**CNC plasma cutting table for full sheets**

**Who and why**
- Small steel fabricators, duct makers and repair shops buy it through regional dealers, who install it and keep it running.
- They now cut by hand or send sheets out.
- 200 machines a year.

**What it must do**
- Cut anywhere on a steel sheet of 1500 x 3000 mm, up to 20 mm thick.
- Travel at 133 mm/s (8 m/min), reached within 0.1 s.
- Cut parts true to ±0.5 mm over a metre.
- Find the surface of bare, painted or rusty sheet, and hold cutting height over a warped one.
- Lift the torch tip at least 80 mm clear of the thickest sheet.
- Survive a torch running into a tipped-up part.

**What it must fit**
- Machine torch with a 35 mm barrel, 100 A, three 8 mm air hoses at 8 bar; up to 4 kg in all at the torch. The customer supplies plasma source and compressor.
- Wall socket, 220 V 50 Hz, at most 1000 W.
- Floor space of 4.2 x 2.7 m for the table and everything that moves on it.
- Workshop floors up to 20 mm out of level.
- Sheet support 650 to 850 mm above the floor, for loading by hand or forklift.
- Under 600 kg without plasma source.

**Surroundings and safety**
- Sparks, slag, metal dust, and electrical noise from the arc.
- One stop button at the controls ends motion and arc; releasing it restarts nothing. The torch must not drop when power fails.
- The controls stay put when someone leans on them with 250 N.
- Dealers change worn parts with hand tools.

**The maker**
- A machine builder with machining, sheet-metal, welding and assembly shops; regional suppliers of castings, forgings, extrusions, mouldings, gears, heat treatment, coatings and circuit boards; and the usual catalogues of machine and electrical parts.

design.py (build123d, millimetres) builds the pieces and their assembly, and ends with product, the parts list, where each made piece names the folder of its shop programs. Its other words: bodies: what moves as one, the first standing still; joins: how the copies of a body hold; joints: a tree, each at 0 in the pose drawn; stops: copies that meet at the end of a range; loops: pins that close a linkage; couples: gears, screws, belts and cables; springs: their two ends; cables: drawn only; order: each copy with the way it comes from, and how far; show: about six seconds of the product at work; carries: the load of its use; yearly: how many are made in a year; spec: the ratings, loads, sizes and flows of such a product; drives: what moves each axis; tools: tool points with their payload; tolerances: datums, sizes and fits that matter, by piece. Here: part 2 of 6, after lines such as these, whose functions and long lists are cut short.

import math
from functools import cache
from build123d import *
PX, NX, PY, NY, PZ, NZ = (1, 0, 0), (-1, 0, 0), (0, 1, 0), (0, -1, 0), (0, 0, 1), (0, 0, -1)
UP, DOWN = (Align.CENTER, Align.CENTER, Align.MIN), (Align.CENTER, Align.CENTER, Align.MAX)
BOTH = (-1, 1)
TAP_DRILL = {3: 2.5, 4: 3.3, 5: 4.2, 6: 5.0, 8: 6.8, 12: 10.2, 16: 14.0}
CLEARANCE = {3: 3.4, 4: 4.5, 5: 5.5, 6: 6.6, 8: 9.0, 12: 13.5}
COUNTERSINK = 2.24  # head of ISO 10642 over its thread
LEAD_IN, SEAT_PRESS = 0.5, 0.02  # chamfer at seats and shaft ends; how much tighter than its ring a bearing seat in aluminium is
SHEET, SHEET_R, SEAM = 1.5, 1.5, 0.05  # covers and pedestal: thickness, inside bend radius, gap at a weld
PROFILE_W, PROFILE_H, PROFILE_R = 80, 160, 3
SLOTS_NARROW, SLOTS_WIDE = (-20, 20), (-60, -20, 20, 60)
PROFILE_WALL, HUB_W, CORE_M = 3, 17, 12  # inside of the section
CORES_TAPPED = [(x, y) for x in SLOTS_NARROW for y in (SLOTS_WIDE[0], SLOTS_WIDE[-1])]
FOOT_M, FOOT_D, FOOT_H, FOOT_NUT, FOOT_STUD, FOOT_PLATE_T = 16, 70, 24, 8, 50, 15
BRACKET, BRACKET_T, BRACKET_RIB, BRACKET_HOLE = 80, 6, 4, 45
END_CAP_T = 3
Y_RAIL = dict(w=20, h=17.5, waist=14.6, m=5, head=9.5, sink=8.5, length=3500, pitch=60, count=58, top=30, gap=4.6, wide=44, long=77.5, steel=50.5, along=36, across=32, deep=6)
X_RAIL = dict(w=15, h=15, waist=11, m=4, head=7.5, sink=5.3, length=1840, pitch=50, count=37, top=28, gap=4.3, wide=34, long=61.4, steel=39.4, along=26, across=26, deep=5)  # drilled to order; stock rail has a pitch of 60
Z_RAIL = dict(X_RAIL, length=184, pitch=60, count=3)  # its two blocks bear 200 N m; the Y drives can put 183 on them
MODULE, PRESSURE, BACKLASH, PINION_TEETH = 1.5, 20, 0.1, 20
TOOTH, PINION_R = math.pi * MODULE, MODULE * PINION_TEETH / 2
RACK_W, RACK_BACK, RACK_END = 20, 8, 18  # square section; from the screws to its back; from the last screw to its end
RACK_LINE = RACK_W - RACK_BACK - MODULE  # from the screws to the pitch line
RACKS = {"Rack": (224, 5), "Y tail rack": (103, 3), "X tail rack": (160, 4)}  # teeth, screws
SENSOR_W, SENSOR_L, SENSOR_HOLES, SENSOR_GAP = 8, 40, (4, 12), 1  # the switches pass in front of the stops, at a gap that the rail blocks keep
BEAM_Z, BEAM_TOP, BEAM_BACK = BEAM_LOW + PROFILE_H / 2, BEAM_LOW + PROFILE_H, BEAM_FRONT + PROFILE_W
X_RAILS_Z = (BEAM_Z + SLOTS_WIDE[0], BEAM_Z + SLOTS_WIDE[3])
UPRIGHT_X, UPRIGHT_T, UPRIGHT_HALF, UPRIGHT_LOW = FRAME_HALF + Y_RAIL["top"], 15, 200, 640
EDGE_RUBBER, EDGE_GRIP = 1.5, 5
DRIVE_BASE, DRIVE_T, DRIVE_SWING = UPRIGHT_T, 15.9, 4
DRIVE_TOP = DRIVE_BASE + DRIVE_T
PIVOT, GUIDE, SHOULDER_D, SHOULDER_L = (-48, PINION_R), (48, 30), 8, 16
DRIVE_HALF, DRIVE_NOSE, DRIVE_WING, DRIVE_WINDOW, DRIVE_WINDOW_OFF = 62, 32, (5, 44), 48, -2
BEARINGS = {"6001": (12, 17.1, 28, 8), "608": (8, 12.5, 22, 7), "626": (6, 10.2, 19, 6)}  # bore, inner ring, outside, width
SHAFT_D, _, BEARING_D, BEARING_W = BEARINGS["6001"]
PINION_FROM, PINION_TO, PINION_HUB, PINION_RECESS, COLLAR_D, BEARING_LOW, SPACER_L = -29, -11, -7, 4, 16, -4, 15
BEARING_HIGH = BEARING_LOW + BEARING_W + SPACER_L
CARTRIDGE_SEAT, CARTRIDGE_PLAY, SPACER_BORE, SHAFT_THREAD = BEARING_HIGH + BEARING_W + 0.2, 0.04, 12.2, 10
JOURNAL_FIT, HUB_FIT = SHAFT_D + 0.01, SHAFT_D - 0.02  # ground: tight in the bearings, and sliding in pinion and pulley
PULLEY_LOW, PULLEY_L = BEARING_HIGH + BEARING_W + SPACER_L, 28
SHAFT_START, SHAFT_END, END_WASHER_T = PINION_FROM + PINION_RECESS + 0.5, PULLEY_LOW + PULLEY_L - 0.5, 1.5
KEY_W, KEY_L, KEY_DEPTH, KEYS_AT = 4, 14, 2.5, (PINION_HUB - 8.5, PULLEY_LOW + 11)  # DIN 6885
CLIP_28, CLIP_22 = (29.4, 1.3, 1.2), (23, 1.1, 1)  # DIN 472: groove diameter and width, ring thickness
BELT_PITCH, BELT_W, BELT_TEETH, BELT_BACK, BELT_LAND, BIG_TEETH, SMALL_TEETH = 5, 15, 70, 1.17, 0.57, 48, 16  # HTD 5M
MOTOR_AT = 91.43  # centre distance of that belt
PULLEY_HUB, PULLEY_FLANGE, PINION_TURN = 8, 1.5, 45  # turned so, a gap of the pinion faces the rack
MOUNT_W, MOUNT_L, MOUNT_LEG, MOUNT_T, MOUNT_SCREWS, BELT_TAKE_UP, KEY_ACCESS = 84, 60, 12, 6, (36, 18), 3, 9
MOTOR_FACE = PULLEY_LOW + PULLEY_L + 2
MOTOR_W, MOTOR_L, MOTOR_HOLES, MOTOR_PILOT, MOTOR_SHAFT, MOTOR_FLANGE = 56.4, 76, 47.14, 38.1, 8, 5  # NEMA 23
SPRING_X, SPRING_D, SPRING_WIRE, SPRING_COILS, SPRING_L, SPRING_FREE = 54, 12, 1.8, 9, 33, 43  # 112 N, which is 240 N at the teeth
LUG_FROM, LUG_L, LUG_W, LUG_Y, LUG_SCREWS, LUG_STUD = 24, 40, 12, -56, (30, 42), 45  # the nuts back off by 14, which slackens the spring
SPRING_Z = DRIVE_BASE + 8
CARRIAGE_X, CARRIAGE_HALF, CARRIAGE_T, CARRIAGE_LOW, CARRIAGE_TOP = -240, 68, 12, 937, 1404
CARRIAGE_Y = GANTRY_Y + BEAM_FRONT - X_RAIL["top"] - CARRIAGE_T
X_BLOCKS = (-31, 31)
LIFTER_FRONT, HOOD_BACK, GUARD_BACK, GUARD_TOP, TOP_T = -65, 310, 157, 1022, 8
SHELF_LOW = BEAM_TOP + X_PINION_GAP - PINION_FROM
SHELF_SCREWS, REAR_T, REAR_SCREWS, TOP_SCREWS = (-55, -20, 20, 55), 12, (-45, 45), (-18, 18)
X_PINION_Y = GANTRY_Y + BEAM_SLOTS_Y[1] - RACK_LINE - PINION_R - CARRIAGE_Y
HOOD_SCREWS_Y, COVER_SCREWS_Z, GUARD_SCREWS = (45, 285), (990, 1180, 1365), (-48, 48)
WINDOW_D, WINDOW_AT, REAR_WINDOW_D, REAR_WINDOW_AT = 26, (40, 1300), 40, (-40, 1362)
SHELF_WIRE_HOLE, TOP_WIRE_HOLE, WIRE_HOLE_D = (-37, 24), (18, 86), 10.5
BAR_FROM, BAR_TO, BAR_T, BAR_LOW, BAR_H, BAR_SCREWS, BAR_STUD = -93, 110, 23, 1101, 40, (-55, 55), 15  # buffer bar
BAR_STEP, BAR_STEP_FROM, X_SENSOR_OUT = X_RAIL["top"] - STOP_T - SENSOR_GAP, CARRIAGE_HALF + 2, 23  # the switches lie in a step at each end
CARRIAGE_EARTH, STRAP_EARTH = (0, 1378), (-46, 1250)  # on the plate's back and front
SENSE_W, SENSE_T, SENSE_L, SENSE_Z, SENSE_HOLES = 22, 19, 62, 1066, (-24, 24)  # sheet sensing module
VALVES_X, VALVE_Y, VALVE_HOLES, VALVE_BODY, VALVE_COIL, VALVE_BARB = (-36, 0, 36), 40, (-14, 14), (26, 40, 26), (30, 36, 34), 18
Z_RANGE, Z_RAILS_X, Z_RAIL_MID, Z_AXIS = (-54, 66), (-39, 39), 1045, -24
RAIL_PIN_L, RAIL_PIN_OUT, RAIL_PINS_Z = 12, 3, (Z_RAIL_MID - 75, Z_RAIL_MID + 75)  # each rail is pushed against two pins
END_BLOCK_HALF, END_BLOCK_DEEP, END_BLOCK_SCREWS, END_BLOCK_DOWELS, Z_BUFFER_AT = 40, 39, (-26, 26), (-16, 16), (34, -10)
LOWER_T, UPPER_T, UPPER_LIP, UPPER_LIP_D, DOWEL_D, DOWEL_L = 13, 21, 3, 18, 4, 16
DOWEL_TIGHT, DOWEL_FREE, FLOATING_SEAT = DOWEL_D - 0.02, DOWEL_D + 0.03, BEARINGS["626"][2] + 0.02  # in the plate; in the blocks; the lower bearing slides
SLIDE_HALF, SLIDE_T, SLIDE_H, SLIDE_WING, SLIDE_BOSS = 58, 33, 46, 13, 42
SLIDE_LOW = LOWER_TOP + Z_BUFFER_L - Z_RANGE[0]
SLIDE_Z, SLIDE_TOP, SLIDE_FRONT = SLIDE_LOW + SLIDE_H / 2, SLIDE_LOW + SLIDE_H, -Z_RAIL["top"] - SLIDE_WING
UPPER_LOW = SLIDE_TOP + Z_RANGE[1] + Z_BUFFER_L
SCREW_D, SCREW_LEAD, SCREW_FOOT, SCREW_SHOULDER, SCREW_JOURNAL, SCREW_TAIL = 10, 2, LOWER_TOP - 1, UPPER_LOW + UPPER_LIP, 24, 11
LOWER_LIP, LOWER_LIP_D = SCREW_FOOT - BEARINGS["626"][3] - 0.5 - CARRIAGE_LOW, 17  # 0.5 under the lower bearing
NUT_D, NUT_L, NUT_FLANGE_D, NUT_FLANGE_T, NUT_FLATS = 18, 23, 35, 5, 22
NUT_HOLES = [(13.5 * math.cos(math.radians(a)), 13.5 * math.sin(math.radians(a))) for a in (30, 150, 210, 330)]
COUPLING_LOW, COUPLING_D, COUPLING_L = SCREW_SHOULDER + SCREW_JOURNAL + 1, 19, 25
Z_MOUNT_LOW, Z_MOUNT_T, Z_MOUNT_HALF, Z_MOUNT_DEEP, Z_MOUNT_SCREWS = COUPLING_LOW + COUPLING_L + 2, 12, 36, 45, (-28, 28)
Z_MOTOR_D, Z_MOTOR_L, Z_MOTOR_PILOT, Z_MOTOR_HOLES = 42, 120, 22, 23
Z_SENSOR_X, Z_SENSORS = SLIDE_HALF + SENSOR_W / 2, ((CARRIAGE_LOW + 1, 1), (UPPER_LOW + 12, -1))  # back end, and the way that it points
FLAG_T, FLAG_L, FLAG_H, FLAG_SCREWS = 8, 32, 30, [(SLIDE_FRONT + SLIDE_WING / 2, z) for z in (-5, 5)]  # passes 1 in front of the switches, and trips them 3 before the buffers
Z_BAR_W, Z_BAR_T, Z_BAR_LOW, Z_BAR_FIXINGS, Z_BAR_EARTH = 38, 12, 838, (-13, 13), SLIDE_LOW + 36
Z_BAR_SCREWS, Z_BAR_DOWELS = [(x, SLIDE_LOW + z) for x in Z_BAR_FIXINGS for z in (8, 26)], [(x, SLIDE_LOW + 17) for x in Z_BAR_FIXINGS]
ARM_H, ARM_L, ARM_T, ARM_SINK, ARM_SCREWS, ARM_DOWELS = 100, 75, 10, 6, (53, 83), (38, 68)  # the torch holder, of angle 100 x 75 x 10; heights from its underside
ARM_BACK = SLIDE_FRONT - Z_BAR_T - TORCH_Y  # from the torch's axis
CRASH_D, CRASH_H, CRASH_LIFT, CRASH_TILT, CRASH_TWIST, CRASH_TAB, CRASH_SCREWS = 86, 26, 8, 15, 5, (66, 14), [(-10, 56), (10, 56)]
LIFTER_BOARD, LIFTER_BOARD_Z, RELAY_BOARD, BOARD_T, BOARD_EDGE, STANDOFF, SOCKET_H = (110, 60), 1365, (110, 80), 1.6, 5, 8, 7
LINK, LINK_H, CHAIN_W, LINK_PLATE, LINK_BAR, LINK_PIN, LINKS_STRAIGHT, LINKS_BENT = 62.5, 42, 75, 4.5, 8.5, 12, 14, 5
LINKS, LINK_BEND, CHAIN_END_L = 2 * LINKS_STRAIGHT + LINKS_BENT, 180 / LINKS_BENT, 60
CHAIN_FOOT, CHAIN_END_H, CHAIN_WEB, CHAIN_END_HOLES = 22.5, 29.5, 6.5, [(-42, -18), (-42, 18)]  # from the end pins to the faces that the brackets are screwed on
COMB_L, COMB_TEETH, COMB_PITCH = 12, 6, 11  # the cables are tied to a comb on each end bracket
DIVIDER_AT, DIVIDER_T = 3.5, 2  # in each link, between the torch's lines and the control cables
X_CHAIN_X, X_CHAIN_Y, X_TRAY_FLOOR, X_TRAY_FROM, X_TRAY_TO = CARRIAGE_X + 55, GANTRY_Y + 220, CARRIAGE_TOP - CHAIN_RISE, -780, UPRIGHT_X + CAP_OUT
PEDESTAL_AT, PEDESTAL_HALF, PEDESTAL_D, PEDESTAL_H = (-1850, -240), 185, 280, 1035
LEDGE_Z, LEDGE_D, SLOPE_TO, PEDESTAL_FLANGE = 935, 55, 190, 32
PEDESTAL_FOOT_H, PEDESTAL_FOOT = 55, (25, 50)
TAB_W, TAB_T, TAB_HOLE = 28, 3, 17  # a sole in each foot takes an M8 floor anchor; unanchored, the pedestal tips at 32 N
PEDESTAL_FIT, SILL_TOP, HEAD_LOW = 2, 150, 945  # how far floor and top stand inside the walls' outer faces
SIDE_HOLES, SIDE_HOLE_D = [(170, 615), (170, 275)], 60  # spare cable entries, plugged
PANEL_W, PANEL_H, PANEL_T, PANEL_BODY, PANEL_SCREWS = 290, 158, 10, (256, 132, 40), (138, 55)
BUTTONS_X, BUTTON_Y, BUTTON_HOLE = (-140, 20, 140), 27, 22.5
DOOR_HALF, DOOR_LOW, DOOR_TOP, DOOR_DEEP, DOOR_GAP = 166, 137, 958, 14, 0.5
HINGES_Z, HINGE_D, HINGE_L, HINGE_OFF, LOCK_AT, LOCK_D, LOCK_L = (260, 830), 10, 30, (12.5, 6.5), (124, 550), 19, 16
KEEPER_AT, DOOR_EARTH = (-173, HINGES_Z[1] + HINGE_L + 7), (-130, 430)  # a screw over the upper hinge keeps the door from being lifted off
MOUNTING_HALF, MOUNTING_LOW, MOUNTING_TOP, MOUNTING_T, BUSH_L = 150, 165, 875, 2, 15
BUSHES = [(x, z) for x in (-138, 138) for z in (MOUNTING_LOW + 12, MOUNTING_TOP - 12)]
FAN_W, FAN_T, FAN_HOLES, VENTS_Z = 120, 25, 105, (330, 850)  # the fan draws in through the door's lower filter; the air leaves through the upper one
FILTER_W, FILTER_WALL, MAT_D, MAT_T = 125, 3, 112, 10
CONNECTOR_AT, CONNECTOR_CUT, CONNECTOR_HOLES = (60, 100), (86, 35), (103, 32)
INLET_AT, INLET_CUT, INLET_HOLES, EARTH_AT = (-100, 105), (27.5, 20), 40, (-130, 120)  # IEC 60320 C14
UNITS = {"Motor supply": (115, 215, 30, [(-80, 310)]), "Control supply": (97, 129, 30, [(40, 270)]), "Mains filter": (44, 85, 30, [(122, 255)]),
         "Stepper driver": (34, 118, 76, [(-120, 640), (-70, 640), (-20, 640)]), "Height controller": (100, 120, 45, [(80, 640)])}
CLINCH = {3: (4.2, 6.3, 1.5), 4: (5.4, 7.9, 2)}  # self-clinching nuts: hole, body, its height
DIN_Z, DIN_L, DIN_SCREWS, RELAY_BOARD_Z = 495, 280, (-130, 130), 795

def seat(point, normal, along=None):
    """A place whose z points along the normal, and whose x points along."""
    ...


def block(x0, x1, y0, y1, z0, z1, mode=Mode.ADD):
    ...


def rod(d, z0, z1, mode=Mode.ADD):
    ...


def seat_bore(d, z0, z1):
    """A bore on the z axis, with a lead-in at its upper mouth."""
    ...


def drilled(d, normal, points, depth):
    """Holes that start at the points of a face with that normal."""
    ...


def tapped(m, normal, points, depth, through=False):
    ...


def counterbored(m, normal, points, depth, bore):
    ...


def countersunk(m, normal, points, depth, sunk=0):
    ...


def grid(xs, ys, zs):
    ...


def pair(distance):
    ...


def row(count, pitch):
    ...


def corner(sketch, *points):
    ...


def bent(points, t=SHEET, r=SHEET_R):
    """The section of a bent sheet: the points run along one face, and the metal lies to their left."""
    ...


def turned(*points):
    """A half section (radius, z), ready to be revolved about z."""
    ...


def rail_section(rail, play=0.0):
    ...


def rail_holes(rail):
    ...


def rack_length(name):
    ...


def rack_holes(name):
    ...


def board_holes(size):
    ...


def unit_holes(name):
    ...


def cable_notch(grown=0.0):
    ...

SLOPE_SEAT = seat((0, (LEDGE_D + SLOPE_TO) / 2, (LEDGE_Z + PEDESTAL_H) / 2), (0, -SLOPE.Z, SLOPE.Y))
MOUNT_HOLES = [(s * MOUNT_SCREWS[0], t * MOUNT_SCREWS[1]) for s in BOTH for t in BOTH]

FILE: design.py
@cache
def make_pinion_shaft():
    r, journal, collar, seats_end = HUB_FIT / 2, JOURNAL_FIT / 2, COLLAR_D / 2, BEARING_HIGH + BEARING_W
    with BuildPart() as shaft:
        revolve(turned((0, SHAFT_START), (r - LEAD_IN, SHAFT_START), (r, SHAFT_START + LEAD_IN), (r, PINION_HUB), (collar, PINION_HUB), (collar, BEARING_LOW), (journal, BEARING_LOW),
                       (journal, seats_end), (r, seats_end), (r, SHAFT_END - LEAD_IN), (r - LEAD_IN, SHAFT_END), (0, SHAFT_END)), Axis.Z)
        with BuildSketch(Plane.YZ.offset(SHAFT_D / 2 - KEY_DEPTH)):
            with Locations(*[(0, z) for z in KEYS_AT]):
                SlotOverall(KEY_L, KEY_W, rotation=90)
        extrude(amount=KEY_W, mode=Mode.SUBTRACT)
        tapped(4, PZ, [(0, 0, SHAFT_END)], SHAFT_THREAD)
        tapped(4, NZ, [(0, 0, SHAFT_START)], SHAFT_THREAD)
    return shaft.part


@cache
def make_bearing_spacer():
    with BuildPart() as spacer:
        rod(COLLAR_D, 0, SPACER_L)
        rod(SPACER_BORE, 0, SPACER_L, Mode.SUBTRACT)
    return spacer.part


MOUNT_H = MOTOR_FACE - DRIVE_TOP


@cache
def make_motor_mount():
    with BuildPart() as mount:
        Box(MOUNT_W, MOUNT_L, MOUNT_H, align=UP)
        Box(MOUNT_W - 2 * MOUNT_LEG, MOUNT_L, MOUNT_H - MOUNT_T, align=UP, mode=Mode.SUBTRACT)
        seat_bore(MOTOR_PILOT + 0.1, MOUNT_H - MOUNT_T, MOUNT_H)
        tapped(4, PZ, grid(pair(MOTOR_HOLES), pair(MOTOR_HOLES), [MOUNT_H]), MOUNT_T, through=True)
        tapped(5, NZ, [(x, y, 0) for x, y in MOUNT_HOLES], 12)
    return mount.part


@cache
def make_spring_lug():
    height = 2 * (SPRING_Z - DRIVE_BASE)
    with BuildPart() as lug:
        block(LUG_FROM, LUG_FROM + LUG_L, -LUG_W / 2, LUG_W / 2, 0, height)
        drilled(CLEARANCE[5], PZ, grid(LUG_SCREWS, [0], [height]), height)
        tapped(6, NY, [(SPRING_X, -LUG_W / 2, height / 2)], LUG_W, through=True)
    return lug.part


# ---------------------------------------------------------------- carriage and lifter

X_BLOCK_SCREWS = [(x + a, z + b) for x in X_BLOCKS for z in X_RAILS_Z for a in pair(X_RAIL["along"]) for b in pair(X_RAIL["across"])]
X_BLOCK_SINK, SHELF_SINK, BAR_SINK, Z_BLOCK_SINK = 4.5, 6.5, 5.5, 5.5
Z_RAIL_SCREWS = [(x, Z_RAIL_MID + z) for x in Z_RAILS_X for z in rail_holes(Z_RAIL)]
RAIL_PINS = [(x - s * (Z_RAIL["w"] + DOWEL_D) / 2, z) for x, s in zip(Z_RAILS_X, BOTH) for z in RAIL_PINS_Z]
Z_SENSOR_SCREWS = [z + way * h for z, way in Z_SENSORS for h in SENSOR_HOLES]
END_BLOCKS_Z = (CARRIAGE_LOW + LOWER_T / 2, UPPER_LOW + 7)
SHELF_Z, BAR_Z, Z_MOUNT_Z = SHELF_LOW + DRIVE_BASE / 2, BAR_LOW + BAR_H / 2, Z_MOUNT_LOW + Z_MOUNT_T / 2


@cache
def make_carriage_plate():
    """Lies with its front on y = 0; z as on the machine, from the plate's lower edge."""
    t, front = CARRIAGE_T, lambda points: [(x, 0, z - CARRIAGE_LOW) for x, z in points]
    edge = lambda s, heights: [(s * CARRIAGE_HALF, t / 2, z - CARRIAGE_LOW) for z in heights]
    with BuildPart() as plate:
        block(-CARRIAGE_HALF, CARRIAGE_HALF, 0, t, 0, CARRIAGE_TOP - CARRIAGE_LOW)
        drilled(WINDOW_D, NY, front([(s * WINDOW_AT[0], WINDOW_AT[1]) for s in BOTH]), t)
        counterbored(4, NY, front(X_BLOCK_SCREWS), t, X_BLOCK_SINK)
        counterbored(6, NY, front([(x, SHELF_Z) for x in SHELF_SCREWS]), t, SHELF_SINK)
        counterbored(5, NY, front([(x, BAR_Z) for x in BAR_SCREWS]), t, BAR_SINK)
        drilled(DOWEL_TIGHT, NY, front([(x, z) for x in END_BLOCK_DOWELS for z in END_BLOCKS_Z] + RAIL_PINS), t)
        tapped(6, NY, front([CARRIAGE_EARTH, STRAP_EARTH]), t, through=True)
        tapped(4, NY, front(Z_RAIL_SCREWS), t, through=True)
        tapped(5, NY, front([(x, z) for x in END_BLOCK_SCREWS for z in END_BLOCKS_Z] + [(x, Z_MOUNT_Z) for x in Z_MOUNT_SCREWS]), t, through=True)
        tapped(3, NY, front([(Z_SENSOR_X, z) for z in Z_SENSOR_SCREWS] + [(x, LIFTER_BOARD_Z + z) for x, z in board_holes(LIFTER_BOARD)]), t, through=True)
        tapped(4, PX, edge(1, [*COVER_SCREWS_Z, *(SENSE_Z + z for z in SENSE_HOLES)]), 11)
        tapped(4, NX, edge(-1, COVER_SCREWS_Z), 10)
        tapped(4, NZ, grid(GUARD_SCREWS, [t / 2], [0]), 10)
        tapped(5, PZ, grid(TOP_SCREWS, [t / 2], [CARRIAGE_TOP - CARRIAGE_LOW]), 13)
    return plate.part


@cache
def make_motor_shelf():
    t = DRIVE_BASE
    on_drive = lambda points: [(x, X_PINION_Y + y, t) for x, y in points]
    with BuildPart() as shelf:
        block(-CARRIAGE_HALF, CARRIAGE_HALF, CARRIAGE_T, HOOD_BACK, 0, t)
        drilled(DRIVE_WINDOW, PZ, on_drive([(0, DRIVE_WINDOW_OFF)]), t)
        drilled(KEY_ACCESS, PZ, on_drive([(x, MOTOR_AT + y) for x, y in MOUNT_HOLES]), t)  # to the screws that set the belt
        tapped(6, PZ, on_drive([PIVOT, GUIDE]), t, through=True)
        tapped(5, PZ, on_drive([(x, LUG_Y) for x in LUG_SCREWS]), t, through=True)
        drilled(WIRE_HOLE_D, PZ, [(*SHELF_WIRE_HOLE, t)], t)
        drilled(CLEARANCE[5], PZ, grid(REAR_SCREWS, [HOOD_BACK - REAR_T / 2], [t]), t)
        tapped(6, NY, grid(SHELF_SCREWS, [CARRIAGE_T], [t / 2]), 16)
        for s in BOTH:
            tapped(4, (s, 0, 0), grid([s * CARRIAGE_HALF], HOOD_SCREWS_Y, [t / 2]), 10)
    return shelf.part


REAR_H = CARRIAGE_TOP - SHELF_LOW - DRIVE_BASE


@cache
def make_hood_rear_plate():
    with BuildPart() as plate:
        block(-CARRIAGE_HALF, CARRIAGE_HALF, 0, REAR_H, 0, REAR_T)
        drilled(REAR_WINDOW_D, PZ, [(REAR_WINDOW_AT[0], REAR_H - CARRIAGE_TOP + REAR_WINDOW_AT[1], REAR_T)], REAR_T)
        tapped(5, NY, grid(REAR_SCREWS, [0], [REAR_T / 2]), 13)
        tapped(5, PY, grid(REAR_SCREWS, [REAR_H], [REAR_T / 2]), 13)
    return plate.part


CHAIN_SCREWS = [(X_CHAIN_X - CARRIAGE_X + x, X_CHAIN_Y - CARRIAGE_Y + y) for x, y in CHAIN_END_HOLES]
TOP_HOLES = [(x, CARRIAGE_T / 2) for x in TOP_SCREWS] + [(x, HOOD_BACK - REAR_T / 2) for x in REAR_SCREWS]
VALVE_SCREWS = [(x, VALVE_Y + y) for x in VALVES_X for y in VALVE_HOLES]


@cache
def make_lifter_top_plate():
    """Its tail reaches back over the drag chain."""
    tail_x, tail_y = CHAIN_SCREWS[0][0] - 14, X_CHAIN_Y - CARRIAGE_Y + CHAIN_W / 2
    with BuildPart() as plate:
        with BuildSketch() as outline:
            Polygon((-CARRIAGE_HALF, LIFTER_FRONT + 0.5), (CARRIAGE_HALF, LIFTER_FRONT + 0.5), (CARRIAGE_HALF, tail_y), (tail_x, tail_y), (tail_x, HOOD_BACK), (-CARRIAGE_HALF, HOOD_BACK), align=None)
            fillet(corner(outline, (-CARRIAGE_HALF, LIFTER_FRONT), (CARRIAGE_HALF, LIFTER_FRONT), (CARRIAGE_HALF, tail_y), (tail_x, tail_y), (tail_x, HOOD_BACK)), 6)
        extrude(amount=TOP_T)
        drilled(CLEARANCE[5], PZ, [(x, y, TOP_T) for x, y in TOP_HOLES], TOP_T)
        tapped(5, PZ, [(x, y, TOP_T) for x, y in CHAIN_SCREWS], TOP_T, through=True)
        drilled(CLEARANCE[4], PZ, [(x, y, TOP_T) for x, y in VALVE_SCREWS], TOP_T)
        drilled(WIRE_HOLE_D, PZ, [(*TOP_WIRE_HOLE, TOP_T)], TOP_T)
        for s in BOTH:
            tapped(4, (s, 0, 0), grid([s * CARRIAGE_HALF], HOOD_SCREWS_Y, [TOP_T / 2]), 10)
    return plate.part


@cache
def make_lifter_cover():
    half, front = CARRIAGE_HALF + SHEET, LIFTER_FRONT - SHEET
    with BuildPart() as cover:
        extrude(Plane.XY.offset(-SHEET) * bent([(-half, CARRIAGE_T), (-half, front), (half, front), (half, CARRIAGE_T)], r=3), CARRIAGE_TOP + TOP_T - CARRIAGE_LOW + SHEET, dir=PZ)
        drilled(CLEARANCE[4], PX, grid([half], [CARRIAGE_T / 2], [z - CARRIAGE_LOW for z in COVER_SCREWS_Z]), 2 * half)
        drilled(CLEARANCE[4], PX, grid([half], [CARRIAGE_T / 2], [SENSE_Z + z - CARRIAGE_LOW for z in SENSE_HOLES]), SHEET)
    return cover.part


HOOD_SCREWS_Z = (SHELF_Z, CARRIAGE_TOP + TOP_T / 2)


@cache
def make_hood_side():
    with BuildPart() as side:
        block(CARRIAGE_T + 0.5, HOOD_BACK, -3, CARRIAGE_TOP + TOP_T + 1 - SHELF_LOW, 0, SHEET)
        drilled(CLEARANCE[4], PZ, grid(HOOD_SCREWS_Y, [z - SHELF_LOW for z in HOOD_SCREWS_Z], [SHEET]), SHEET)
    return side.part


@cache
def make_spatter_guard():
    """Shuts the lifter from below, and shields the lower rail."""
    half, edge, high = CARRIAGE_HALF + SHEET, SHEET + SHEET_R, GUARD_TOP - CARRIAGE_LOW
    with BuildPart() as guard:
        extrude(Plane.XZ.offset(-CARRIAGE_T - 1) * bent([(-half, high), (-half, -SHEET), (half, -SHEET), (half, high)]), GUARD_BACK - edge - CARRIAGE_T - 1, dir=PY)
        extrude(Plane.YZ * bent([(LIFTER_FRONT + 2, -SHEET), (GUARD_BACK, -SHEET), (GUARD_BACK, high)]), half - edge - 0.5, both=True)
        block(*pair(Z_BAR_W + 12), LIFTER_FRONT, SLIDE_FRONT + 1.5, -SHEET, 0, Mode.SUBTRACT)
        drilled(CLEARANCE[4], PZ, grid(GUARD_SCREWS, [CARRIAGE_T / 2], [0]), SHEET)
    return guard.part


X_SENSORS = ((BAR_FROM - X_SENSOR_OUT + SENSOR_L, -1), (BAR_TO + X_SENSOR_OUT - SENSOR_L, 1))  # back end, and the way that it points


@cache
def make_buffer_bar():
    with BuildPart() as bar:
        block(BAR_FROM, BAR_TO, 0, BAR_T, -BAR_H / 2, BAR_H / 2)
        for s, end in zip(BOTH, (BAR_FROM, BAR_TO)):
            block(s * BAR_STEP_FROM, end, 0, BAR_STEP, *pair(BAR_H), Mode.SUBTRACT)
        tapped(5, NY, grid(BAR_SCREWS, [0], [0]), 15)
        tapped(3, NY, [(x + way * h, BAR_STEP, BEAM_Z - BAR_Z) for x, way in X_SENSORS for h in SENSOR_HOLES], 9)
        tapped(4, NX, [(BAR_FROM, BAR_STUD, 0)], 11)
        tapped(4, PX, [(BAR_TO, BAR_STUD, 0)], 11)
    return bar.part


def end_block(thickness, screws_z):
    """The features that both bearing blocks of the Z screw have; the screw's axis is the origin."""
    block(-END_BLOCK_HALF, END_BLOCK_HALF, -END_BLOCK_DEEP - Z_AXIS, -Z_AXIS, 0, thickness)
    drilled(CLEARANCE[5], PY, grid(END_BLOCK_SCREWS, [-Z_AXIS], [screws_z]), END_BLOCK_DEEP)
    drilled(DOWEL_FREE, PY, grid(END_BLOCK_DOWELS, [-Z_AXIS], [screws_z]), DOWEL_L / 2 + 2)


@cache
def make_lower_bearing_block():
    with BuildPart() as lower:
        end_block(LOWER_T, END_BLOCKS_Z[0] - CARRIAGE_LOW)
        rod(LOWER_LIP_D, 0, LOWER_LIP, Mode.SUBTRACT)
        seat_bore(FLOATING_SEAT, LOWER_LIP, LOWER_T)
        tapped(4, PZ, [(*Z_BUFFER_AT, LOWER_T)], LOWER_T, through=True)
    return lower.part


UPPER_SEAT = UPPER_LIP + 2 * BEARINGS["608"][3]


@cache
def make_upper_bearing_block():
    with BuildPart() as upper:
        end_block(UPPER_T, END_BLOCKS_Z[1] - UPPER_LOW)
        rod(UPPER_LIP_D, 0, UPPER_LIP, Mode.SUBTRACT)
        seat_bore(BEARINGS["608"][2] - SEAT_PRESS, UPPER_LIP, UPPER_T)
        rod(CLIP_22[0], UPPER_SEAT, UPPER_SEAT + CLIP_22[1], Mode.SUBTRACT)
        tapped(4, PZ, [(*Z_BUFFER_AT, UPPER_T)], UPPER_T, through=True)
    return upper.part


@cache
def make_z_motor_bracket():
    with BuildPart() as bracket:
        block(-Z_MOUNT_HALF, Z_MOUNT_HALF, -Z_MOUNT_DEEP - Z_AXIS, -Z_AXIS, 0, Z_MOUNT_T)
        seat_bore(Z_MOTOR_PILOT + 0.1, 0, Z_MOUNT_T)
        drilled(CLEARANCE[4], PZ, grid(pair(Z_MOTOR_HOLES), pair(Z_MOTOR_HOLES), [Z_MOUNT_T]), Z_MOUNT_T)
        drilled(CLEARANCE[5], PY, grid(Z_MOUNT_SCREWS, [-Z_AXIS], [Z_MOUNT_T / 2]), Z_MOUNT_DEEP)
    return bracket.part


Z_BLOCK_SCREWS = [(x + a, SLIDE_Z + b) for x in Z_RAILS_X for a in pair(Z_RAIL["across"]) for b in pair(Z_RAIL["along"])]


@cache
def make_z_slide():
    """Its wings lie on the rail blocks; the boss between them holds the nut."""
    front = SLIDE_FRONT - Z_AXIS
    face = lambda points: [(x, front, z - SLIDE_LOW) for x, z in points]
    with BuildPart() as slide:
        block(-SLIDE_HALF, SLIDE_HALF, front, front + SLIDE_WING, 0, SLIDE_H)
        block(*pair(SLIDE_BOSS), front, front + SLIDE_T, 0, SLIDE_H)
        seat_bore(NUT_D + 0.05, 0, SLIDE_H)
        tapped(4, PZ, [(x, y, SLIDE_H) for x, y in NUT_HOLES], 9)
        counterbored(4, NY, face(Z_BLOCK_SCREWS), SLIDE_WING, Z_BLOCK_SINK)
        tapped(5, NY, face(Z_BAR_SCREWS), 11)
        drilled(DOWEL_FREE, NY, face(Z_BAR_DOWELS), DOWEL_L / 2 + 2)
        tapped(4, PX, [(SLIDE_HALF, y - Z_AXIS, SLIDE_H / 2 + z) for y, z in FLAG_SCREWS], 10)
    return slide.part


@cache
def make_switch_flag():
    with BuildPart() as flag:
        block(SLIDE_FRONT, SLIDE_FRONT + FLAG_L, *pair(FLAG_H), 0, FLAG_T)
        countersunk(4, PZ, [(y, z, FLAG_T) for y, z in FLAG_SCREWS], FLAG_T)
    return flag.part


Z_BAR_PINS = [(x, z - Z_BAR_LOW) for x, z in Z_BAR_DOWELS] + [(0, z) for z in ARM_DOWELS]


@cache
def make_z_bar():
    with BuildPart() as bar:
        block(*pair(Z_BAR_W), -Z_BAR_T, 0, 0, SLIDE_TOP - Z_BAR_LOW)
        drilled(CLEARANCE[5], PY, [(x, 0, z - Z_BAR_LOW) for x, z in Z_BAR_SCREWS], Z_BAR_T)
        drilled(DOWEL_TIGHT, PY, [(x, 0, z) for x, z in Z_BAR_PINS], Z_BAR_T)
        tapped(6, PY, grid([0], [0], [*ARM_SCREWS, Z_BAR_EARTH - Z_BAR_LOW]), Z_BAR_T, through=True)
    return bar.part


@cache
def make_torch_holder():
    """Its heel is the origin. The long leg is screwed and dowelled to the Z bar; the mount hangs under the short one."""
    with BuildPart() as holder:
        block(*pair(Z_BAR_W), 0, ARM_T, 0, ARM_H)
        block(*pair(Z_BAR_W), 0, ARM_L, 0, ARM_T)
        counterbored(6, PY, grid([0], [ARM_T], ARM_SCREWS), ARM_T, ARM_SINK)
        drilled(DOWEL_FREE, PY, grid([0], [ARM_T], ARM_DOWELS), ARM_T)
        tapped(6, NZ, [(-x, ARM_BACK - y, 0) for x, y in CRASH_SCREWS], ARM_T, through=True)
    return holder.part


def board(size):
    with BuildPart() as bare:
        Box(*size, BOARD_T, align=UP)
        drilled(3.2, PZ, [(x, y, BOARD_T) for x, y in board_holes(size)], BOARD_T)
    return bare.part


@cache
def make_lifter_board():
    return board(LIFTER_BOARD)


@cache
def make_relay_board():
    return board(RELAY_BOARD)


@cache
def make_drive_spring():
    with BuildPart() as spring:
        rod(SPRING_D, 0, SPRING_L)
        rod(SPRING_D - 2 * SPRING_WIRE, 0, SPRING_L, Mode.SUBTRACT)
    return spring.part


# ---------------------------------------------------------------- pedestal

@cache
def make_pedestal_shell():
    """Front and both sides in one sheet; its corners run on down as feet."""
    half, deep, (toe, heel) = PEDESTAL_HALF, PEDESTAL_D, PEDESTAL_FOOT
    with BuildPart() as shell:
        extrude(bent([(PEDESTAL_FLANGE - half, deep), (-half, deep), (-half, 0), (half, 0), (half, deep), (half - PEDESTAL_FLANGE, deep)]), PEDESTAL_H, dir=PZ)
        with BuildSketch(Plane.YZ):
            Polygon((0, LEDGE_Z), (LEDGE_D, LEDGE_Z), (SLOPE_TO, PEDESTAL_H), (0, PEDESTAL_H), align=None)
            Polygon((toe, 0), (deep - toe, 0), (deep - heel, PEDESTAL_FOOT_H), (heel, PEDESTAL_FOOT_H), align=None)
        extrude(amount=half, both=True, mode=Mode.SUBTRACT)
        with BuildSketch(Plane.XZ):
            Polygon((toe - half, 0), (half - toe, 0), (half - heel, PEDESTAL_FOOT_H), (heel - half, PEDESTAL_FOOT_H), align=None)
        extrude(amount=-SHEET, mode=Mode.SUBTRACT)
        drilled(SIDE_HOLE_D, PX, [(half, y, z) for y, z in SIDE_HOLES], SHEET)
        drilled(CLEARANCE[6], PY, [(KEEPER_AT[0], deep, KEEPER_AT[1])], SHEET)
    return shell.part


INSIDE_HALF, INSIDE_BACK, FLOOR_Z = PEDESTAL_HALF - PEDESTAL_FIT, PEDESTAL_D - PEDESTAL_FIT, PEDESTAL_FOOT_H + 1
CONNECTOR_SCREWS = [(CONNECTOR_AT[0] + x, CONNECTOR_AT[1] + z) for x in pair(CONNECTOR_HOLES[0]) for z in pair(CONNECTOR_HOLES[1])]


@cache
def make_pedestal_top():
    with BuildPart() as top:
        extrude(Plane.YZ * bent([(INSIDE_BACK, HEAD_LOW), (INSIDE_BACK, PEDESTAL_H), (SLOPE_TO, PEDESTAL_H), (LEDGE_D, LEDGE_Z), (PEDESTAL_FIT, LEDGE_Z)]), INSIDE_HALF, both=True)
        with BuildSketch(Plane(SLOPE_SEAT)):
            Rectangle(PANEL_BODY[0] + 2, PANEL_BODY[1] + 2)
            with GridLocations(2 * PANEL_SCREWS[0], 2 * PANEL_SCREWS[1], 2, 2):
                Circle(CLEARANCE[4] / 2)
        extrude(amount=-SHEET, mode=Mode.SUBTRACT)
        drilled(BUTTON_HOLE, PZ, grid(BUTTONS_X, [BUTTON_Y], [LEDGE_Z]), SHEET)
    return top.part


@cache
def make_pedestal_floor():
    with BuildPart() as floor:
        extrude(Plane.YZ * bent([(PEDESTAL_FIT, FLOOR_Z), (INSIDE_BACK, FLOOR_Z), (INSIDE_BACK, SILL_TOP)]), INSIDE_HALF, both=True)
        with Locations(seat((INLET_AT[0], INSIDE_BACK, INLET_AT[1]), PY)):
            Box(*INLET_CUT, SHEET, align=DOWN, mode=Mode.SUBTRACT)
        drilled(CLEARANCE[3], PY, [(INLET_AT[0] + x, INSIDE_BACK, INLET_AT[1]) for x in pair(INLET_HOLES)], SHEET)
        with Locations(seat((CONNECTOR_AT[0], INSIDE_BACK, CONNECTOR_AT[1]), PY)):
            Box(*CONNECTOR_CUT, SHEET, align=DOWN, mode=Mode.SUBTRACT)
        drilled(CLEARANCE[4], PY, [(x, INSIDE_BACK, z) for x, z in CONNECTOR_SCREWS], SHEET)
    return floor.part


@cache
def make_anchor_tab():
    """Its cut corner lies in the corner of a foot."""
    with BuildPart() as tab:
        with BuildSketch() as outline:
            Rectangle(TAB_W, TAB_W, align=Align.MIN)
            chamfer(corner(outline, (0, 0)), SHEET_R + 0.5)
            fillet(corner(outline, (TAB_W, TAB_W)), TAB_W - TAB_HOLE)
        extrude(amount=TAB_T)
        drilled(CLEARANCE[8], PZ, [(TAB_HOLE, TAB_HOLE, TAB_T)], TAB_T)
    return tab.part


FAN_SCREWS = [(x, y) for x in pair(FAN_HOLES) for y in pair(FAN_HOLES)]


def vent_slots():
    with BuildSketch() as slots:
        for y in row(11, 9):
            with Locations((0, y)):
                SlotOverall(2 * math.sqrt((MAT_D / 2 - 2) ** 2 - y**2), 5)
    return slots.sketch


@cache
def make_pedestal_door():
    """A shallow pan; its face lies on y = 0."""
    edge, rim = SHEET + SHEET_R, DOOR_GAP - DOOR_DEEP
    with BuildPart() as door:
        extrude(Plane.XY.offset(DOOR_LOW + edge + 0.5) * bent([(DOOR_HALF, rim), (DOOR_HALF, 0), (-DOOR_HALF, 0), (-DOOR_HALF, rim)]), DOOR_TOP - DOOR_LOW - 2 * edge - 1, dir=PZ)
        extrude(Plane.YZ * bent([(rim, DOOR_LOW), (0, DOOR_LOW), (0, DOOR_TOP), (rim, DOOR_TOP)]), DOOR_HALF - edge - 0.5, both=True)
        for z in VENTS_Z:
            extrude(Plane.XZ * Pos(Y=z) * vent_slots(), SHEET, dir=NY, mode=Mode.SUBTRACT)
            drilled(CLEARANCE[4], PY, [(x, 0, z + y) for x, y in FAN_SCREWS], SHEET)
        drilled(LOCK_D + 0.3, PY, [(LOCK_AT[0], 0, LOCK_AT[1])], SHEET)
    return door.part


UNIT_SCREWS = [p for name in UNITS for p in unit_holes(name)]
CLINCH_NUTS = {4: UNIT_SCREWS + [(x, DIN_Z) for x in DIN_SCREWS], 3: [(x, RELAY_BOARD_Z + z) for x, z in board_holes(RELAY_BOARD)]}


@cache
def make_mounting_plate():
    t, face = MOUNTING_T, lambda points: [(x, MOUNTING_T, z) for x, z in points]
    with BuildPart() as plate:
        block(-MOUNTING_HALF, MOUNTING_HALF, 0, t, MOUNTING_LOW, MOUNTING_TOP)
        drilled(CLEARANCE[6] + 1, PY, face(BUSHES), t)
        for m, points in CLINCH_NUTS.items():
            drilled(CLINCH[m][0], PY, face(points), t)
    return plate.part


# ---------------------------------------------------------------- bought: fasteners

CAP_HEAD = {3: (5.5, 2.5), 4: (7, 3), 5: (8.5, 4), 6: (10, 5), 8: (13, 6), 12: (18, 10)}  # ISO 4762: head, key
BUTTON_HEAD = {4: (7.6, 2.2, 2.5), 5: (9.5, 2.75, 3)}  # ISO 7380: head, height, key
SUNK_KEY = {4: 2.5, 5: 3, 6: 4, 8: 5, 12: 8}  # ISO 10642


def six_sided(across):
    with BuildSketch() as outline:
        RegularPolygon(across / 2, 6, major_radius=False)
    return outline.sketch


def hexagon(across, z0, z1, mode=Mode.ADD):
    extrude(Plane.XY.offset(z0) * six_sided(across), z1 - z0, dir=PZ, mode=mode)


@cache
def make_cap_screw(m, length):
    head, key = CAP_HEAD[m]
    with BuildPart() as screw:
        rod(m, -length, 0)
        rod(head, 0, m)
        hexagon(key, 0.45 * m, m, Mode.SUBTRACT)
    return screw.part

@cache
def make_button_screw(m, length):
    head, high, key = BUTTON_HEAD[m]
    with BuildPart() as screw:
        revolve(turned((0, -length), (m / 2, -length), (m / 2, 0), (head / 2, 0), (head / 2, 0.15 * high), (0.4 * head, 0.65 * high), (0.24 * head, high), (0, high)), Axis.Z)
        hexagon(key, 0.4 * high, high, Mode.SUBTRACT)
    return screw.part


@cache
def make_countersunk_screw(m, length):
    with BuildPart() as screw:
        revolve(turned((0, -length), (m / 2, -length), (m / 2, -(COUNTERSINK - 1) * m / 2), (COUNTERSINK * m / 2, 0), (0, 0)), Axis.Z)
        hexagon(SUNK_KEY[m], -0.44 * m, 0, Mode.SUBTRACT)
    return screw.part


@cache
def make_set_screw(m, length):
    with BuildPart() as screw:
        rod(m, -length, 0)
        hexagon(m / 2, -0.45 * m, 0, Mode.SUBTRACT)
    return screw.part


@cache
def make_shoulder_screw():
    with BuildPart() as screw:
        rod(13, SHOULDER_L, SHOULDER_L + 5.5)
        rod(SHOULDER_D - 0.02, 0, SHOULDER_L)
        rod(6, -11, 0)
        hexagon(4, SHOULDER_L + 2.2, SHOULDER_L + 5.5, Mode.SUBTRACT)
    return screw.part


@cache
def make_nut(m, across, high):
    r, ease = across / 2, 0.09 * across
    with BuildPart() as nut:
        hexagon(across, 0, high)
        revolve(turned((m / 2, 0), (r, 0), (r + ease, 0.6 * ease), (r + ease, high - 0.6 * ease), (r, high), (m / 2, high)), Axis.Z, mode=Mode.INTERSECT)
    return nut.part


@cache
def make_stop_nut(m, across, steel, high):
    """With a nylon insert under its crown."""
    with BuildPart() as nut:
        add(make_nut(m, across, steel))
        revolve(turned((m / 2, steel), (0.47 * across, steel), (0.4 * across, high), (m / 2, high)), Axis.Z)
    return nut.part


@cache
def make_clinch_nut(m):
    hole, body, high = CLINCH[m]
    with BuildPart() as nut:
        rod(body, 0, high)
        rod(hole, -0.9, 0)
        rod(m, -0.9, high, Mode.SUBTRACT)
    return nut.part


@cache
def make_ring(bore, outside, high):
    """A washer, bush or distance ring."""
    with BuildPart() as ring:
        rod(outside, 0, high)
        rod(bore, 0, high, Mode.SUBTRACT)
    return ring.part


@cache
def make_slot_nut(m):
    """For slot 8; its shoulders, on z = 0, bear under the lips."""
    half = [(3.9, 1.2), (3.9, 0), (6.75, 0), (6.75, -4), (4.35, -6.4)]
    with BuildPart() as nut:
        with BuildSketch(Plane.YZ):
            Polygon(*half, *[(-y, z) for y, z in half[::-1]], align=None)
        extrude(amount=11, both=True)
        rod(m, -6.4, 1.2, Mode.SUBTRACT)
    return nut.part


@cache
def make_dowel(length):
    with BuildPart() as dowel:
        rod(DOWEL_D, 0, length)
        chamfer(dowel.edges().filter_by(GeomType.CIRCLE), 0.4)
    return dowel.part


@cache
def make_parallel_key():
    with BuildPart() as key:
        with BuildSketch():
            SlotOverall(KEY_L, KEY_W)
        extrude(amount=KEY_W)
    return key.part


@cache
def make_circlip(inside, outside, thickness):
    with BuildPart() as clip:
        rod(outside, 0, thickness)
        rod(inside, 0, thickness, Mode.SUBTRACT)
        block(-0.12 * inside, 0.12 * inside, -outside, 0, 0, thickness, Mode.SUBTRACT)
    return clip.part


@cache
def make_standoff():
    with BuildPart() as standoff:
        hexagon(5.5, 0, STANDOFF)
        rod(3, -6, 0)
        rod(3, 1.5, STANDOFF, Mode.SUBTRACT)
    return standoff.part


# ---------------------------------------------------------------- bought: frame and guides

@cache
def make_levelling_foot():
    with BuildPart() as foot:
        revolve(turned((0, 0), (FOOT_D / 2, 0), (FOOT_D / 2, 5), (FOOT_D / 2 - 3, 8), (14, FOOT_H - 9), (0, FOOT_H - 9)), Axis.Z)
        hexagon(24, FOOT_H - 9, FOOT_H - 1)
        rod(FOOT_M, FOOT_H - 1, FOOT_H + FOOT_STUD)
    return foot.part


@cache
def make_corner_bracket():
    """One flange lies under z = 0 toward +y, the other on y = 0."""
    with BuildPart() as bracket:
        with BuildSketch(Plane.YZ):
            Polygon((0, 0), (BRACKET, 0), (BRACKET, -BRACKET_T), (BRACKET_T, -BRACKET), (0, -BRACKET), align=None)
        extrude(amount=BRACKET / 2, both=True)
        block(BRACKET_RIB - BRACKET / 2, BRACKET / 2 - BRACKET_RIB, BRACKET_T, BRACKET, -BRACKET, -BRACKET_T, Mode.SUBTRACT)
        drilled(CLEARANCE[8], PZ, grid(SLOTS_NARROW, [BRACKET_HOLE], [0]), BRACKET_T)
        drilled(CLEARANCE[8], NY, grid(SLOTS_NARROW, [0], [-BRACKET_HOLE]), BRACKET_T)
    return bracket.part


@cache
def make_end_cap():
    with BuildPart() as cap:
        with BuildSketch():
            RectangleRounded(PROFILE_W, PROFILE_H, PROFILE_R)
        extrude(amount=END_CAP_T)
        chamfer(cap.edges().group_by(Axis.Z)[-1], 1)
        with BuildSketch():  # a round peg and a flattened one, in two cores of the profile; their crush ribs are left out
            with Locations(*CORES_TAPPED[:2]):
                Circle(TAP_DRILL[CORE_M] / 2 + 0.04)
            with Locations(*[(CORES_TAPPED[0][0], CORES_TAPPED[0][1] + y) for y in pair(10)]):
                Rectangle(12, 7, mode=Mode.SUBTRACT)
        extrude(amount=-10)
    return cap.part


def profile_rail(rail):
    with BuildPart() as bar:
        extrude(rail_section(rail), rail["length"] / 2, both=True)
        drilled(CLEARANCE[rail["m"]], PZ, grid(rail_holes(rail), [0], [rail["h"]]), rail["h"])
        drilled(rail["head"], PZ, grid(rail_holes(rail), [0], [rail["h"]]), rail["sink"])
    return bar.part


def block_holes(rail):
    return grid(pair(rail["along"]), pair(rail["across"]), [rail["top"]])


def rail_block(rail):
    """A steel block between two end caps with wipers."""
    with BuildPart() as runner:
        block(*pair(rail["steel"]), *pair(rail["wide"]), rail["gap"], rail["top"])
        block(*pair(rail["long"]), *pair(rail["wide"] - 1), rail["gap"], rail["top"] - 1)
        extrude(rail_section(rail, 0.05), rail["long"] / 2, both=True, mode=Mode.SUBTRACT)
        drilled(rail["m"], PZ, block_holes(rail), rail["deep"])
    return runner.part


@cache
def make_y_rail():
    return profile_rail(Y_RAIL)


@cache
def make_y_block():
    return rail_block(Y_RAIL)


@cache
def make_x_rail():
    return profile_rail(X_RAIL)


@cache
def make_x_block():
    return rail_block(X_RAIL)


@cache
def make_z_rail():
    return profile_rail(Z_RAIL)


@cache
def make_z_block():
    return rail_block(Z_RAIL)


@cache
def make_buffer(d, length):
    with BuildPart() as buffer:
        rod(d, 0, length)
        fillet(buffer.edges().group_by(Axis.Z)[-1], 1)
        rod(4, -10, 0)
    return buffer.part


@cache
def make_limit_switch():
    """Lies on z = 0 and points along x; it senses beside its tip."""
    with BuildPart() as switch:
        block(0, SENSOR_L, *pair(SENSOR_W), 0, SENSOR_W)
        drilled(3.2, PZ, grid(SENSOR_HOLES, [0], [SENSOR_W]), SENSOR_W)
    return switch.part


# ---------------------------------------------------------------- bought: drives

def rack(name):
    """Cut through a gap at both ends, so that lengths butt without a step in the pitch."""
    slope, half = math.tan(math.radians(PRESSURE)), TOOTH / 4 - BACKLASH / 4
    tip, root = RACK_LINE + MODULE, RACK_LINE - 1.25 * MODULE
    flank = [(s * (half + (RACK_LINE - y) * slope), y) for s, y in ((1, root), (1, tip), (-1, tip), (-1, root))]
    teeth = [((k - 0.5) * TOOTH + x, y) for k in range(RACKS[name][0], 0, -1) for x, y in flank]
    with BuildPart() as bar:
        with BuildSketch():
            Polygon((0, root), (0, -RACK_BACK), (rack_length(name), -RACK_BACK), (rack_length(name), root), *teeth, align=None)
        extrude(amount=RACK_W)
        countersunk(5, PZ, grid(rack_holes(name), [0], [RACK_W]), RACK_W)
    return bar.part


@cache
def make_rack():
    return rack("Rack")


@cache
def make_y_tail_rack():
    return rack("Y tail rack")


@cache
def make_x_tail_rack():
    return rack("X tail rack")


def pinion_outline():
    base, tip, root = PINION_R * math.cos(math.radians(PRESSURE)), PINION_R + MODULE, PINION_R - 1.25 * MODULE
    involute = lambda r: math.tan(math.acos(base / r)) - math.acos(base / r)
    half = lambda r: (TOOTH / 4 - BACKLASH / 4) / PINION_R + involute(PINION_R) - involute(max(r, base))
    at = lambda r, a: (r * math.cos(a), r * math.sin(a))
    step = 2 * math.pi / PINION_TEETH
    with BuildSketch() as outline:
        with BuildLine():
            for a in [k * step for k in range(PINION_TEETH)]:
                for s in BOTH:
                    Line(at(root, a + s * half(root)), at(base, a + s * half(base)))
                    ThreePointArc(*[at(r, a + s * half(r)) for r in (base, PINION_R, tip)])
                Line(at(tip, a - half(tip)), at(tip, a + half(tip)))
                Line(at(root, a + half(root)), at(root, a + step - half(root)))
        make_face()
    return outline.sketch


@cache
def make_pinion():
    with BuildPart() as pinion:
        extrude(Plane.XY.offset(PINION_FROM) * pinion_outline(), PINION_TO - PINION_FROM, dir=PZ)
        rod(20, PINION_TO, PINION_HUB)
        rod(17, PINION_FROM, PINION_FROM + PINION_RECESS, Mode.SUBTRACT)
        rod(SHAFT_D, PINION_FROM, PINION_HUB, Mode.SUBTRACT)
        block(0, SHAFT_D / 2 + 1.8, *pair(KEY_W), PINION_FROM, PINION_HUB, Mode.SUBTRACT)
    return pinion.part


@cache
def make_inner_ring(size):
    bore, shoulder, _, width = BEARINGS[size]
    return make_ring(bore, shoulder, width)


@cache
def make_outer_ring(size):
    _, shoulder, outside, width = BEARINGS[size]
    return make_ring(shoulder + 0.6, outside, width)


def pitch_radius(teeth):
    return teeth * BELT_PITCH / (2 * math.pi)


def pulley_rim(teeth):
    r = pitch_radius(teeth) - BELT_LAND
    with BuildSketch() as rim:
        Circle(r)
        with PolarLocations(r, teeth):
            SlotOverall(4.32, 3.2, mode=Mode.SUBTRACT)
    return rim.sketch


@cache
def make_large_pulley():
    with BuildPart() as pulley:
        extrude(pulley_rim(BIG_TEETH), PULLEY_L - PULLEY_HUB)
        rod(36, 0, PULLEY_L)
        rod(SHAFT_D, 0, PULLEY_L, Mode.SUBTRACT)
        block(0, SHAFT_D / 2 + 1.8, *pair(KEY_W), 0, PULLEY_L, Mode.SUBTRACT)
    return pulley.part


SMALL_HUB_D, SHAFT_FLAT, MOTOR_SHAFT_L = 17, MOTOR_SHAFT / 2 - 0.5, 21


@cache
def make_motor_pulley():
    face = PULLEY_L - PULLEY_HUB
    with BuildPart() as pulley:
        extrude(pulley_rim(SMALL_TEETH), face)
        rod(28, 0, PULLEY_FLANGE)
        rod(28, face - PULLEY_FLANGE, face)
        rod(SMALL_HUB_D, 0, PULLEY_L)
        rod(MOTOR_SHAFT, 0, PULLEY_L, Mode.SUBTRACT)
        drilled(4, PX, [(SMALL_HUB_D / 2, 0, PULLEY_L - PULLEY_HUB / 2)], SMALL_HUB_D / 2)
    return pulley.part


BELT_SLANT = math.asin((pitch_radius(BIG_TEETH) - pitch_radius(SMALL_TEETH)) / MOTOR_AT)


def on_belt(s, h):
    """The point that lies s along the belt from behind the large pulley, and h outside the pitch line."""
    big, small, loop = pitch_radius(BIG_TEETH), pitch_radius(SMALL_TEETH), BELT_TEETH * BELT_PITCH
    side, s = (1, s % loop) if s % loop < loop / 2 else (-1, -s % loop)
    wrap, run = math.pi / 2 + BELT_SLANT, MOTOR_AT * math.cos(BELT_SLANT)
    if s < big * wrap:
        return (side * (big + h) * math.sin(s / big), -(big + h) * math.cos(s / big))
    s -= big * wrap
    if s < run:
        return (side * ((big + h) * math.sin(wrap) + s * math.cos(wrap)), -(big + h) * math.cos(wrap) + s * math.sin(wrap))
    angle = wrap + (s - run) / small
    return (side * (small + h) * math.sin(angle), MOTOR_AT - (small + h) * math.cos(angle))


@cache
def make_timing_belt():
    tooth = [(-1.55, 0), (-1.3, 1.1), (-0.55, 1.9), (0.55, 1.9), (1.3, 1.1), (1.55, 0)]
    wrap, run = pitch_radius(BIG_TEETH) * (math.pi / 2 + BELT_SLANT), MOTOR_AT * math.cos(BELT_SLANT)
    back = lambda s: on_belt(s, BELT_BACK)
    with BuildPart() as belt:
        with BuildSketch():
            with BuildLine():
                ThreePointArc(back(-wrap), back(0), back(wrap))
                Line(back(wrap), back(wrap + run))
                ThreePointArc(back(wrap + run), back(BELT_TEETH * BELT_PITCH / 2), back(-wrap - run))
                Line(back(-wrap - run), back(-wrap))
            make_face()
            Polygon(*[on_belt(k * BELT_PITCH + s, -BELT_LAND - deep) for k in range(BELT_TEETH) for s, deep in tooth], align=None, mode=Mode.SUBTRACT)
        extrude(amount=BELT_W / 2, both=True)
    return belt.part


@cache
def make_stepper_motor():
    """NEMA 23. Its face lies on z = 0, and the shaft points down."""
    holes = grid(pair(MOTOR_HOLES), pair(MOTOR_HOLES), [MOTOR_FLANGE])
    with BuildPart() as motor:
        with BuildSketch():
            RectangleRounded(MOTOR_W, MOTOR_W, 4)
        extrude(amount=MOTOR_L)
        with BuildSketch(Plane.XY.offset(MOTOR_FLANGE)):
            with GridLocations(MOTOR_W, MOTOR_W, 2, 2):
                RectangleRounded(19, 19, 4)
        extrude(amount=MOTOR_L, mode=Mode.SUBTRACT)
        rod(MOTOR_PILOT, -1.6, 0)
        rod(MOTOR_SHAFT + 0.1, -1.6, 20, Mode.SUBTRACT)
        drilled(5.1, PZ, holes, MOTOR_FLANGE)
    return motor.part


@cache
def make_stepper_shaft():
    with BuildPart() as shaft:
        rod(MOTOR_SHAFT, -MOTOR_SHAFT_L, 19.9)
        block(SHAFT_FLAT, MOTOR_SHAFT, *pair(MOTOR_SHAFT), -MOTOR_SHAFT_L, -3, Mode.SUBTRACT)
    return shaft.part


THREAD_L, JOURNAL_D, END_D = SCREW_SHOULDER - SCREW_FOOT, BEARINGS["608"][0], BEARINGS["626"][0]
CLIP_6, DISTANCE_L = (5.7, 0.8, 0.7), 4  # DIN 471: groove diameter and width, ring thickness


@cache
def make_ball_screw():
    """Bought with its ends machined; z = 0 at the lower shoulder."""
    (groove, width, _), under = CLIP_6, -BEARINGS["626"][3]
    with BuildPart() as screw:
        rod(SCREW_D, 0, THREAD_L)
        rod(JOURNAL_D, THREAD_L, THREAD_L + SCREW_JOURNAL)
        rod(END_D, -SCREW_TAIL, THREAD_L + SCREW_JOURNAL + SCREW_TAIL)
        revolve(turned((groove / 2, under - width), (END_D, under - width), (END_D, under), (groove / 2, under)), Axis.Z, mode=Mode.SUBTRACT)
    return screw.part


@cache
def make_ball_nut():
    with BuildPart() as nut:
        rod(NUT_FLANGE_D, 0, NUT_FLANGE_T)
        block(*pair(NUT_FLANGE_D), *pair(NUT_FLATS), 0, NUT_FLANGE_T, Mode.INTERSECT)
        rod(NUT_D, -NUT_L, 0)
        rod(SCREW_D + 0.2, -NUT_L, NUT_FLANGE_T, Mode.SUBTRACT)
        drilled(CLEARANCE[4], PZ, [(x, y, NUT_FLANGE_T) for x, y in NUT_HOLES], NUT_FLANGE_T)
    return nut.part


@cache
def make_shaft_coupling():
    with BuildPart() as coupling:
        rod(COUPLING_D, 0, COUPLING_L)
        rod(END_D, 0, COUPLING_L, Mode.SUBTRACT)
        for z in row(3, 3):  # the cuts of the flexible middle
            revolve(turned(*[(r, COUPLING_L / 2 + z + h) for r, h in ((6, -0.4), (10, -0.4), (10, 0.4), (6, 0.4))]), Axis.Z, mode=Mode.SUBTRACT)
    return coupling.part


Z_MOTOR_SCREWS, Z_SHAFT_L = grid(pair(Z_MOTOR_HOLES), pair(Z_MOTOR_HOLES), [0]), 25


@cache
def make_z_motor():
    """Its face lies on z = 0; the brake sits on its far end."""
    with BuildPart() as motor:
        rod(Z_MOTOR_D, 0, Z_MOTOR_L - 32)
        rod(Z_MOTOR_D - 2, 0, Z_MOTOR_L)
        rod(Z_MOTOR_PILOT, -2, 0)
        rod(END_D + 0.1, -2, 20, Mode.SUBTRACT)
        drilled(4, NZ, Z_MOTOR_SCREWS, 6)
    return motor.part


@cache
def make_z_motor_shaft():
    with BuildPart() as shaft:
        rod(END_D, -Z_SHAFT_L, 19.9)
    return shaft.part


# ---------------------------------------------------------------- bought: drag chains

def chain_cheeks(outline, outer):
    """The two side plates of a link; an outer link has bores, an inner one pins."""
    middle = CHAIN_W / 2 - (0.5 if outer else 1.5) * LINK_PLATE
    for s in BOTH:
        extrude(Plane.XZ.offset(s * middle) * outline, LINK_PLATE / 2 - 0.05, both=True)


def chain_divider():
    with Locations((LINK / 2, DIVIDER_AT, 0)):
        Box(LINK - LINK_H - 1, DIVIDER_T, LINK_H - LINK_BAR)


def link_outline():
    with BuildSketch() as outline:
        with Locations((LINK / 2, 0)):
            SlotCenterToCenter(LINK, LINK_H)
    return outline.sketch


@cache
def make_inner_link():
    with BuildPart() as link:
        chain_cheeks(link_outline(), False)
        with Locations(*[(LINK / 2, 0, z) for z in pair(LINK_H - LINK_BAR)]):
            Box(LINK - LINK_H - 1, CHAIN_W - 3 * LINK_PLATE, LINK_BAR)
        chain_divider()
        with Locations(*[seat((x, s * (CHAIN_W / 2 - 1.5 * LINK_PLATE), 0), (0, s, 0)) for x in (0, LINK) for s in BOTH]):
            rod(LINK_PIN, 0, LINK_PLATE)
    return link.part


@cache
def make_outer_link():
    with BuildPart() as link:
        chain_cheeks(link_outline(), True)
        with Locations(*[(LINK / 2, 0, z) for z in pair(LINK_H - LINK_BAR)]):
            Box(LINK - LINK_H - 1, CHAIN_W - LINK_PLATE, LINK_BAR)
        chain_divider()
        drilled(LINK_PIN + 0.2, PY, grid((0, LINK), [CHAIN_W / 2], [0]), CHAIN_W)
    return link.part


def chain_end(top):
    with BuildSketch() as outline:
        Circle(LINK_H / 2)
        Polygon((0, -LINK_H / 2), (0, top), (-CHAIN_END_L, top), (-CHAIN_END_L, -LINK_H / 2), align=None)
        Circle(LINK_PIN / 2 + 0.1, mode=Mode.SUBTRACT)
    return outline.sketch


def tie_comb(z0, z1):
    for y in row(COMB_TEETH, COMB_PITCH):
        block(-CHAIN_END_L - COMB_L, -CHAIN_END_L, y - 2.5, y + 2.5, z0, z1)
        block(-CHAIN_END_L - COMB_L, 3 - CHAIN_END_L - COMB_L, y - 4, y + 4, z0, z1)


@cache
def make_fixed_chain_end():
    with BuildPart() as end:
        chain_cheeks(chain_end(LINK_H / 2), True)
        block(-CHAIN_END_L, -LINK_H / 2 - 2, *pair(CHAIN_W - LINK_PLATE), -CHAIN_FOOT, LINK_BAR - CHAIN_FOOT)
        tie_comb(LINK_BAR - CHAIN_FOOT - 4, LINK_BAR - CHAIN_FOOT)
        drilled(CLEARANCE[5], NZ, [(x, y, -CHAIN_FOOT) for x, y in CHAIN_END_HOLES], LINK_BAR)
    return end.part


@cache
def make_moving_chain_end():
    with BuildPart() as end:
        chain_cheeks(chain_end(CHAIN_END_H), True)
        block(-CHAIN_END_L, 0, *pair(CHAIN_W - LINK_PLATE), CHAIN_END_H - CHAIN_WEB, CHAIN_END_H)
        tie_comb(CHAIN_END_H - CHAIN_WEB, CHAIN_END_H - CHAIN_WEB + 4)
        drilled(CLEARANCE[5], PZ, [(x, y, CHAIN_END_H) for x, y in CHAIN_END_HOLES], CHAIN_WEB)
    return end.part


@cache
def make_edge_strip():
    """A rubber channel on the edge of the left cover's notch."""
    with BuildPart() as strip:
        extrude(Pos(Z=EDGE_RUBBER) * cable_notch(EDGE_GRIP), SHEET + 2 * EDGE_RUBBER, dir=NZ)
        extrude(cable_notch(EDGE_GRIP), SHEET, dir=NZ, mode=Mode.SUBTRACT)
        extrude(cable_notch(), SHEET, dir=NZ)
        extrude(cable_notch(-EDGE_RUBBER), 2 * SHEET + EDGE_RUBBER, both=True, mode=Mode.SUBTRACT)
        split(bisect_by=Plane.YZ.offset(-UPRIGHT_T - 1), keep=Keep.BOTTOM)
    return strip.part
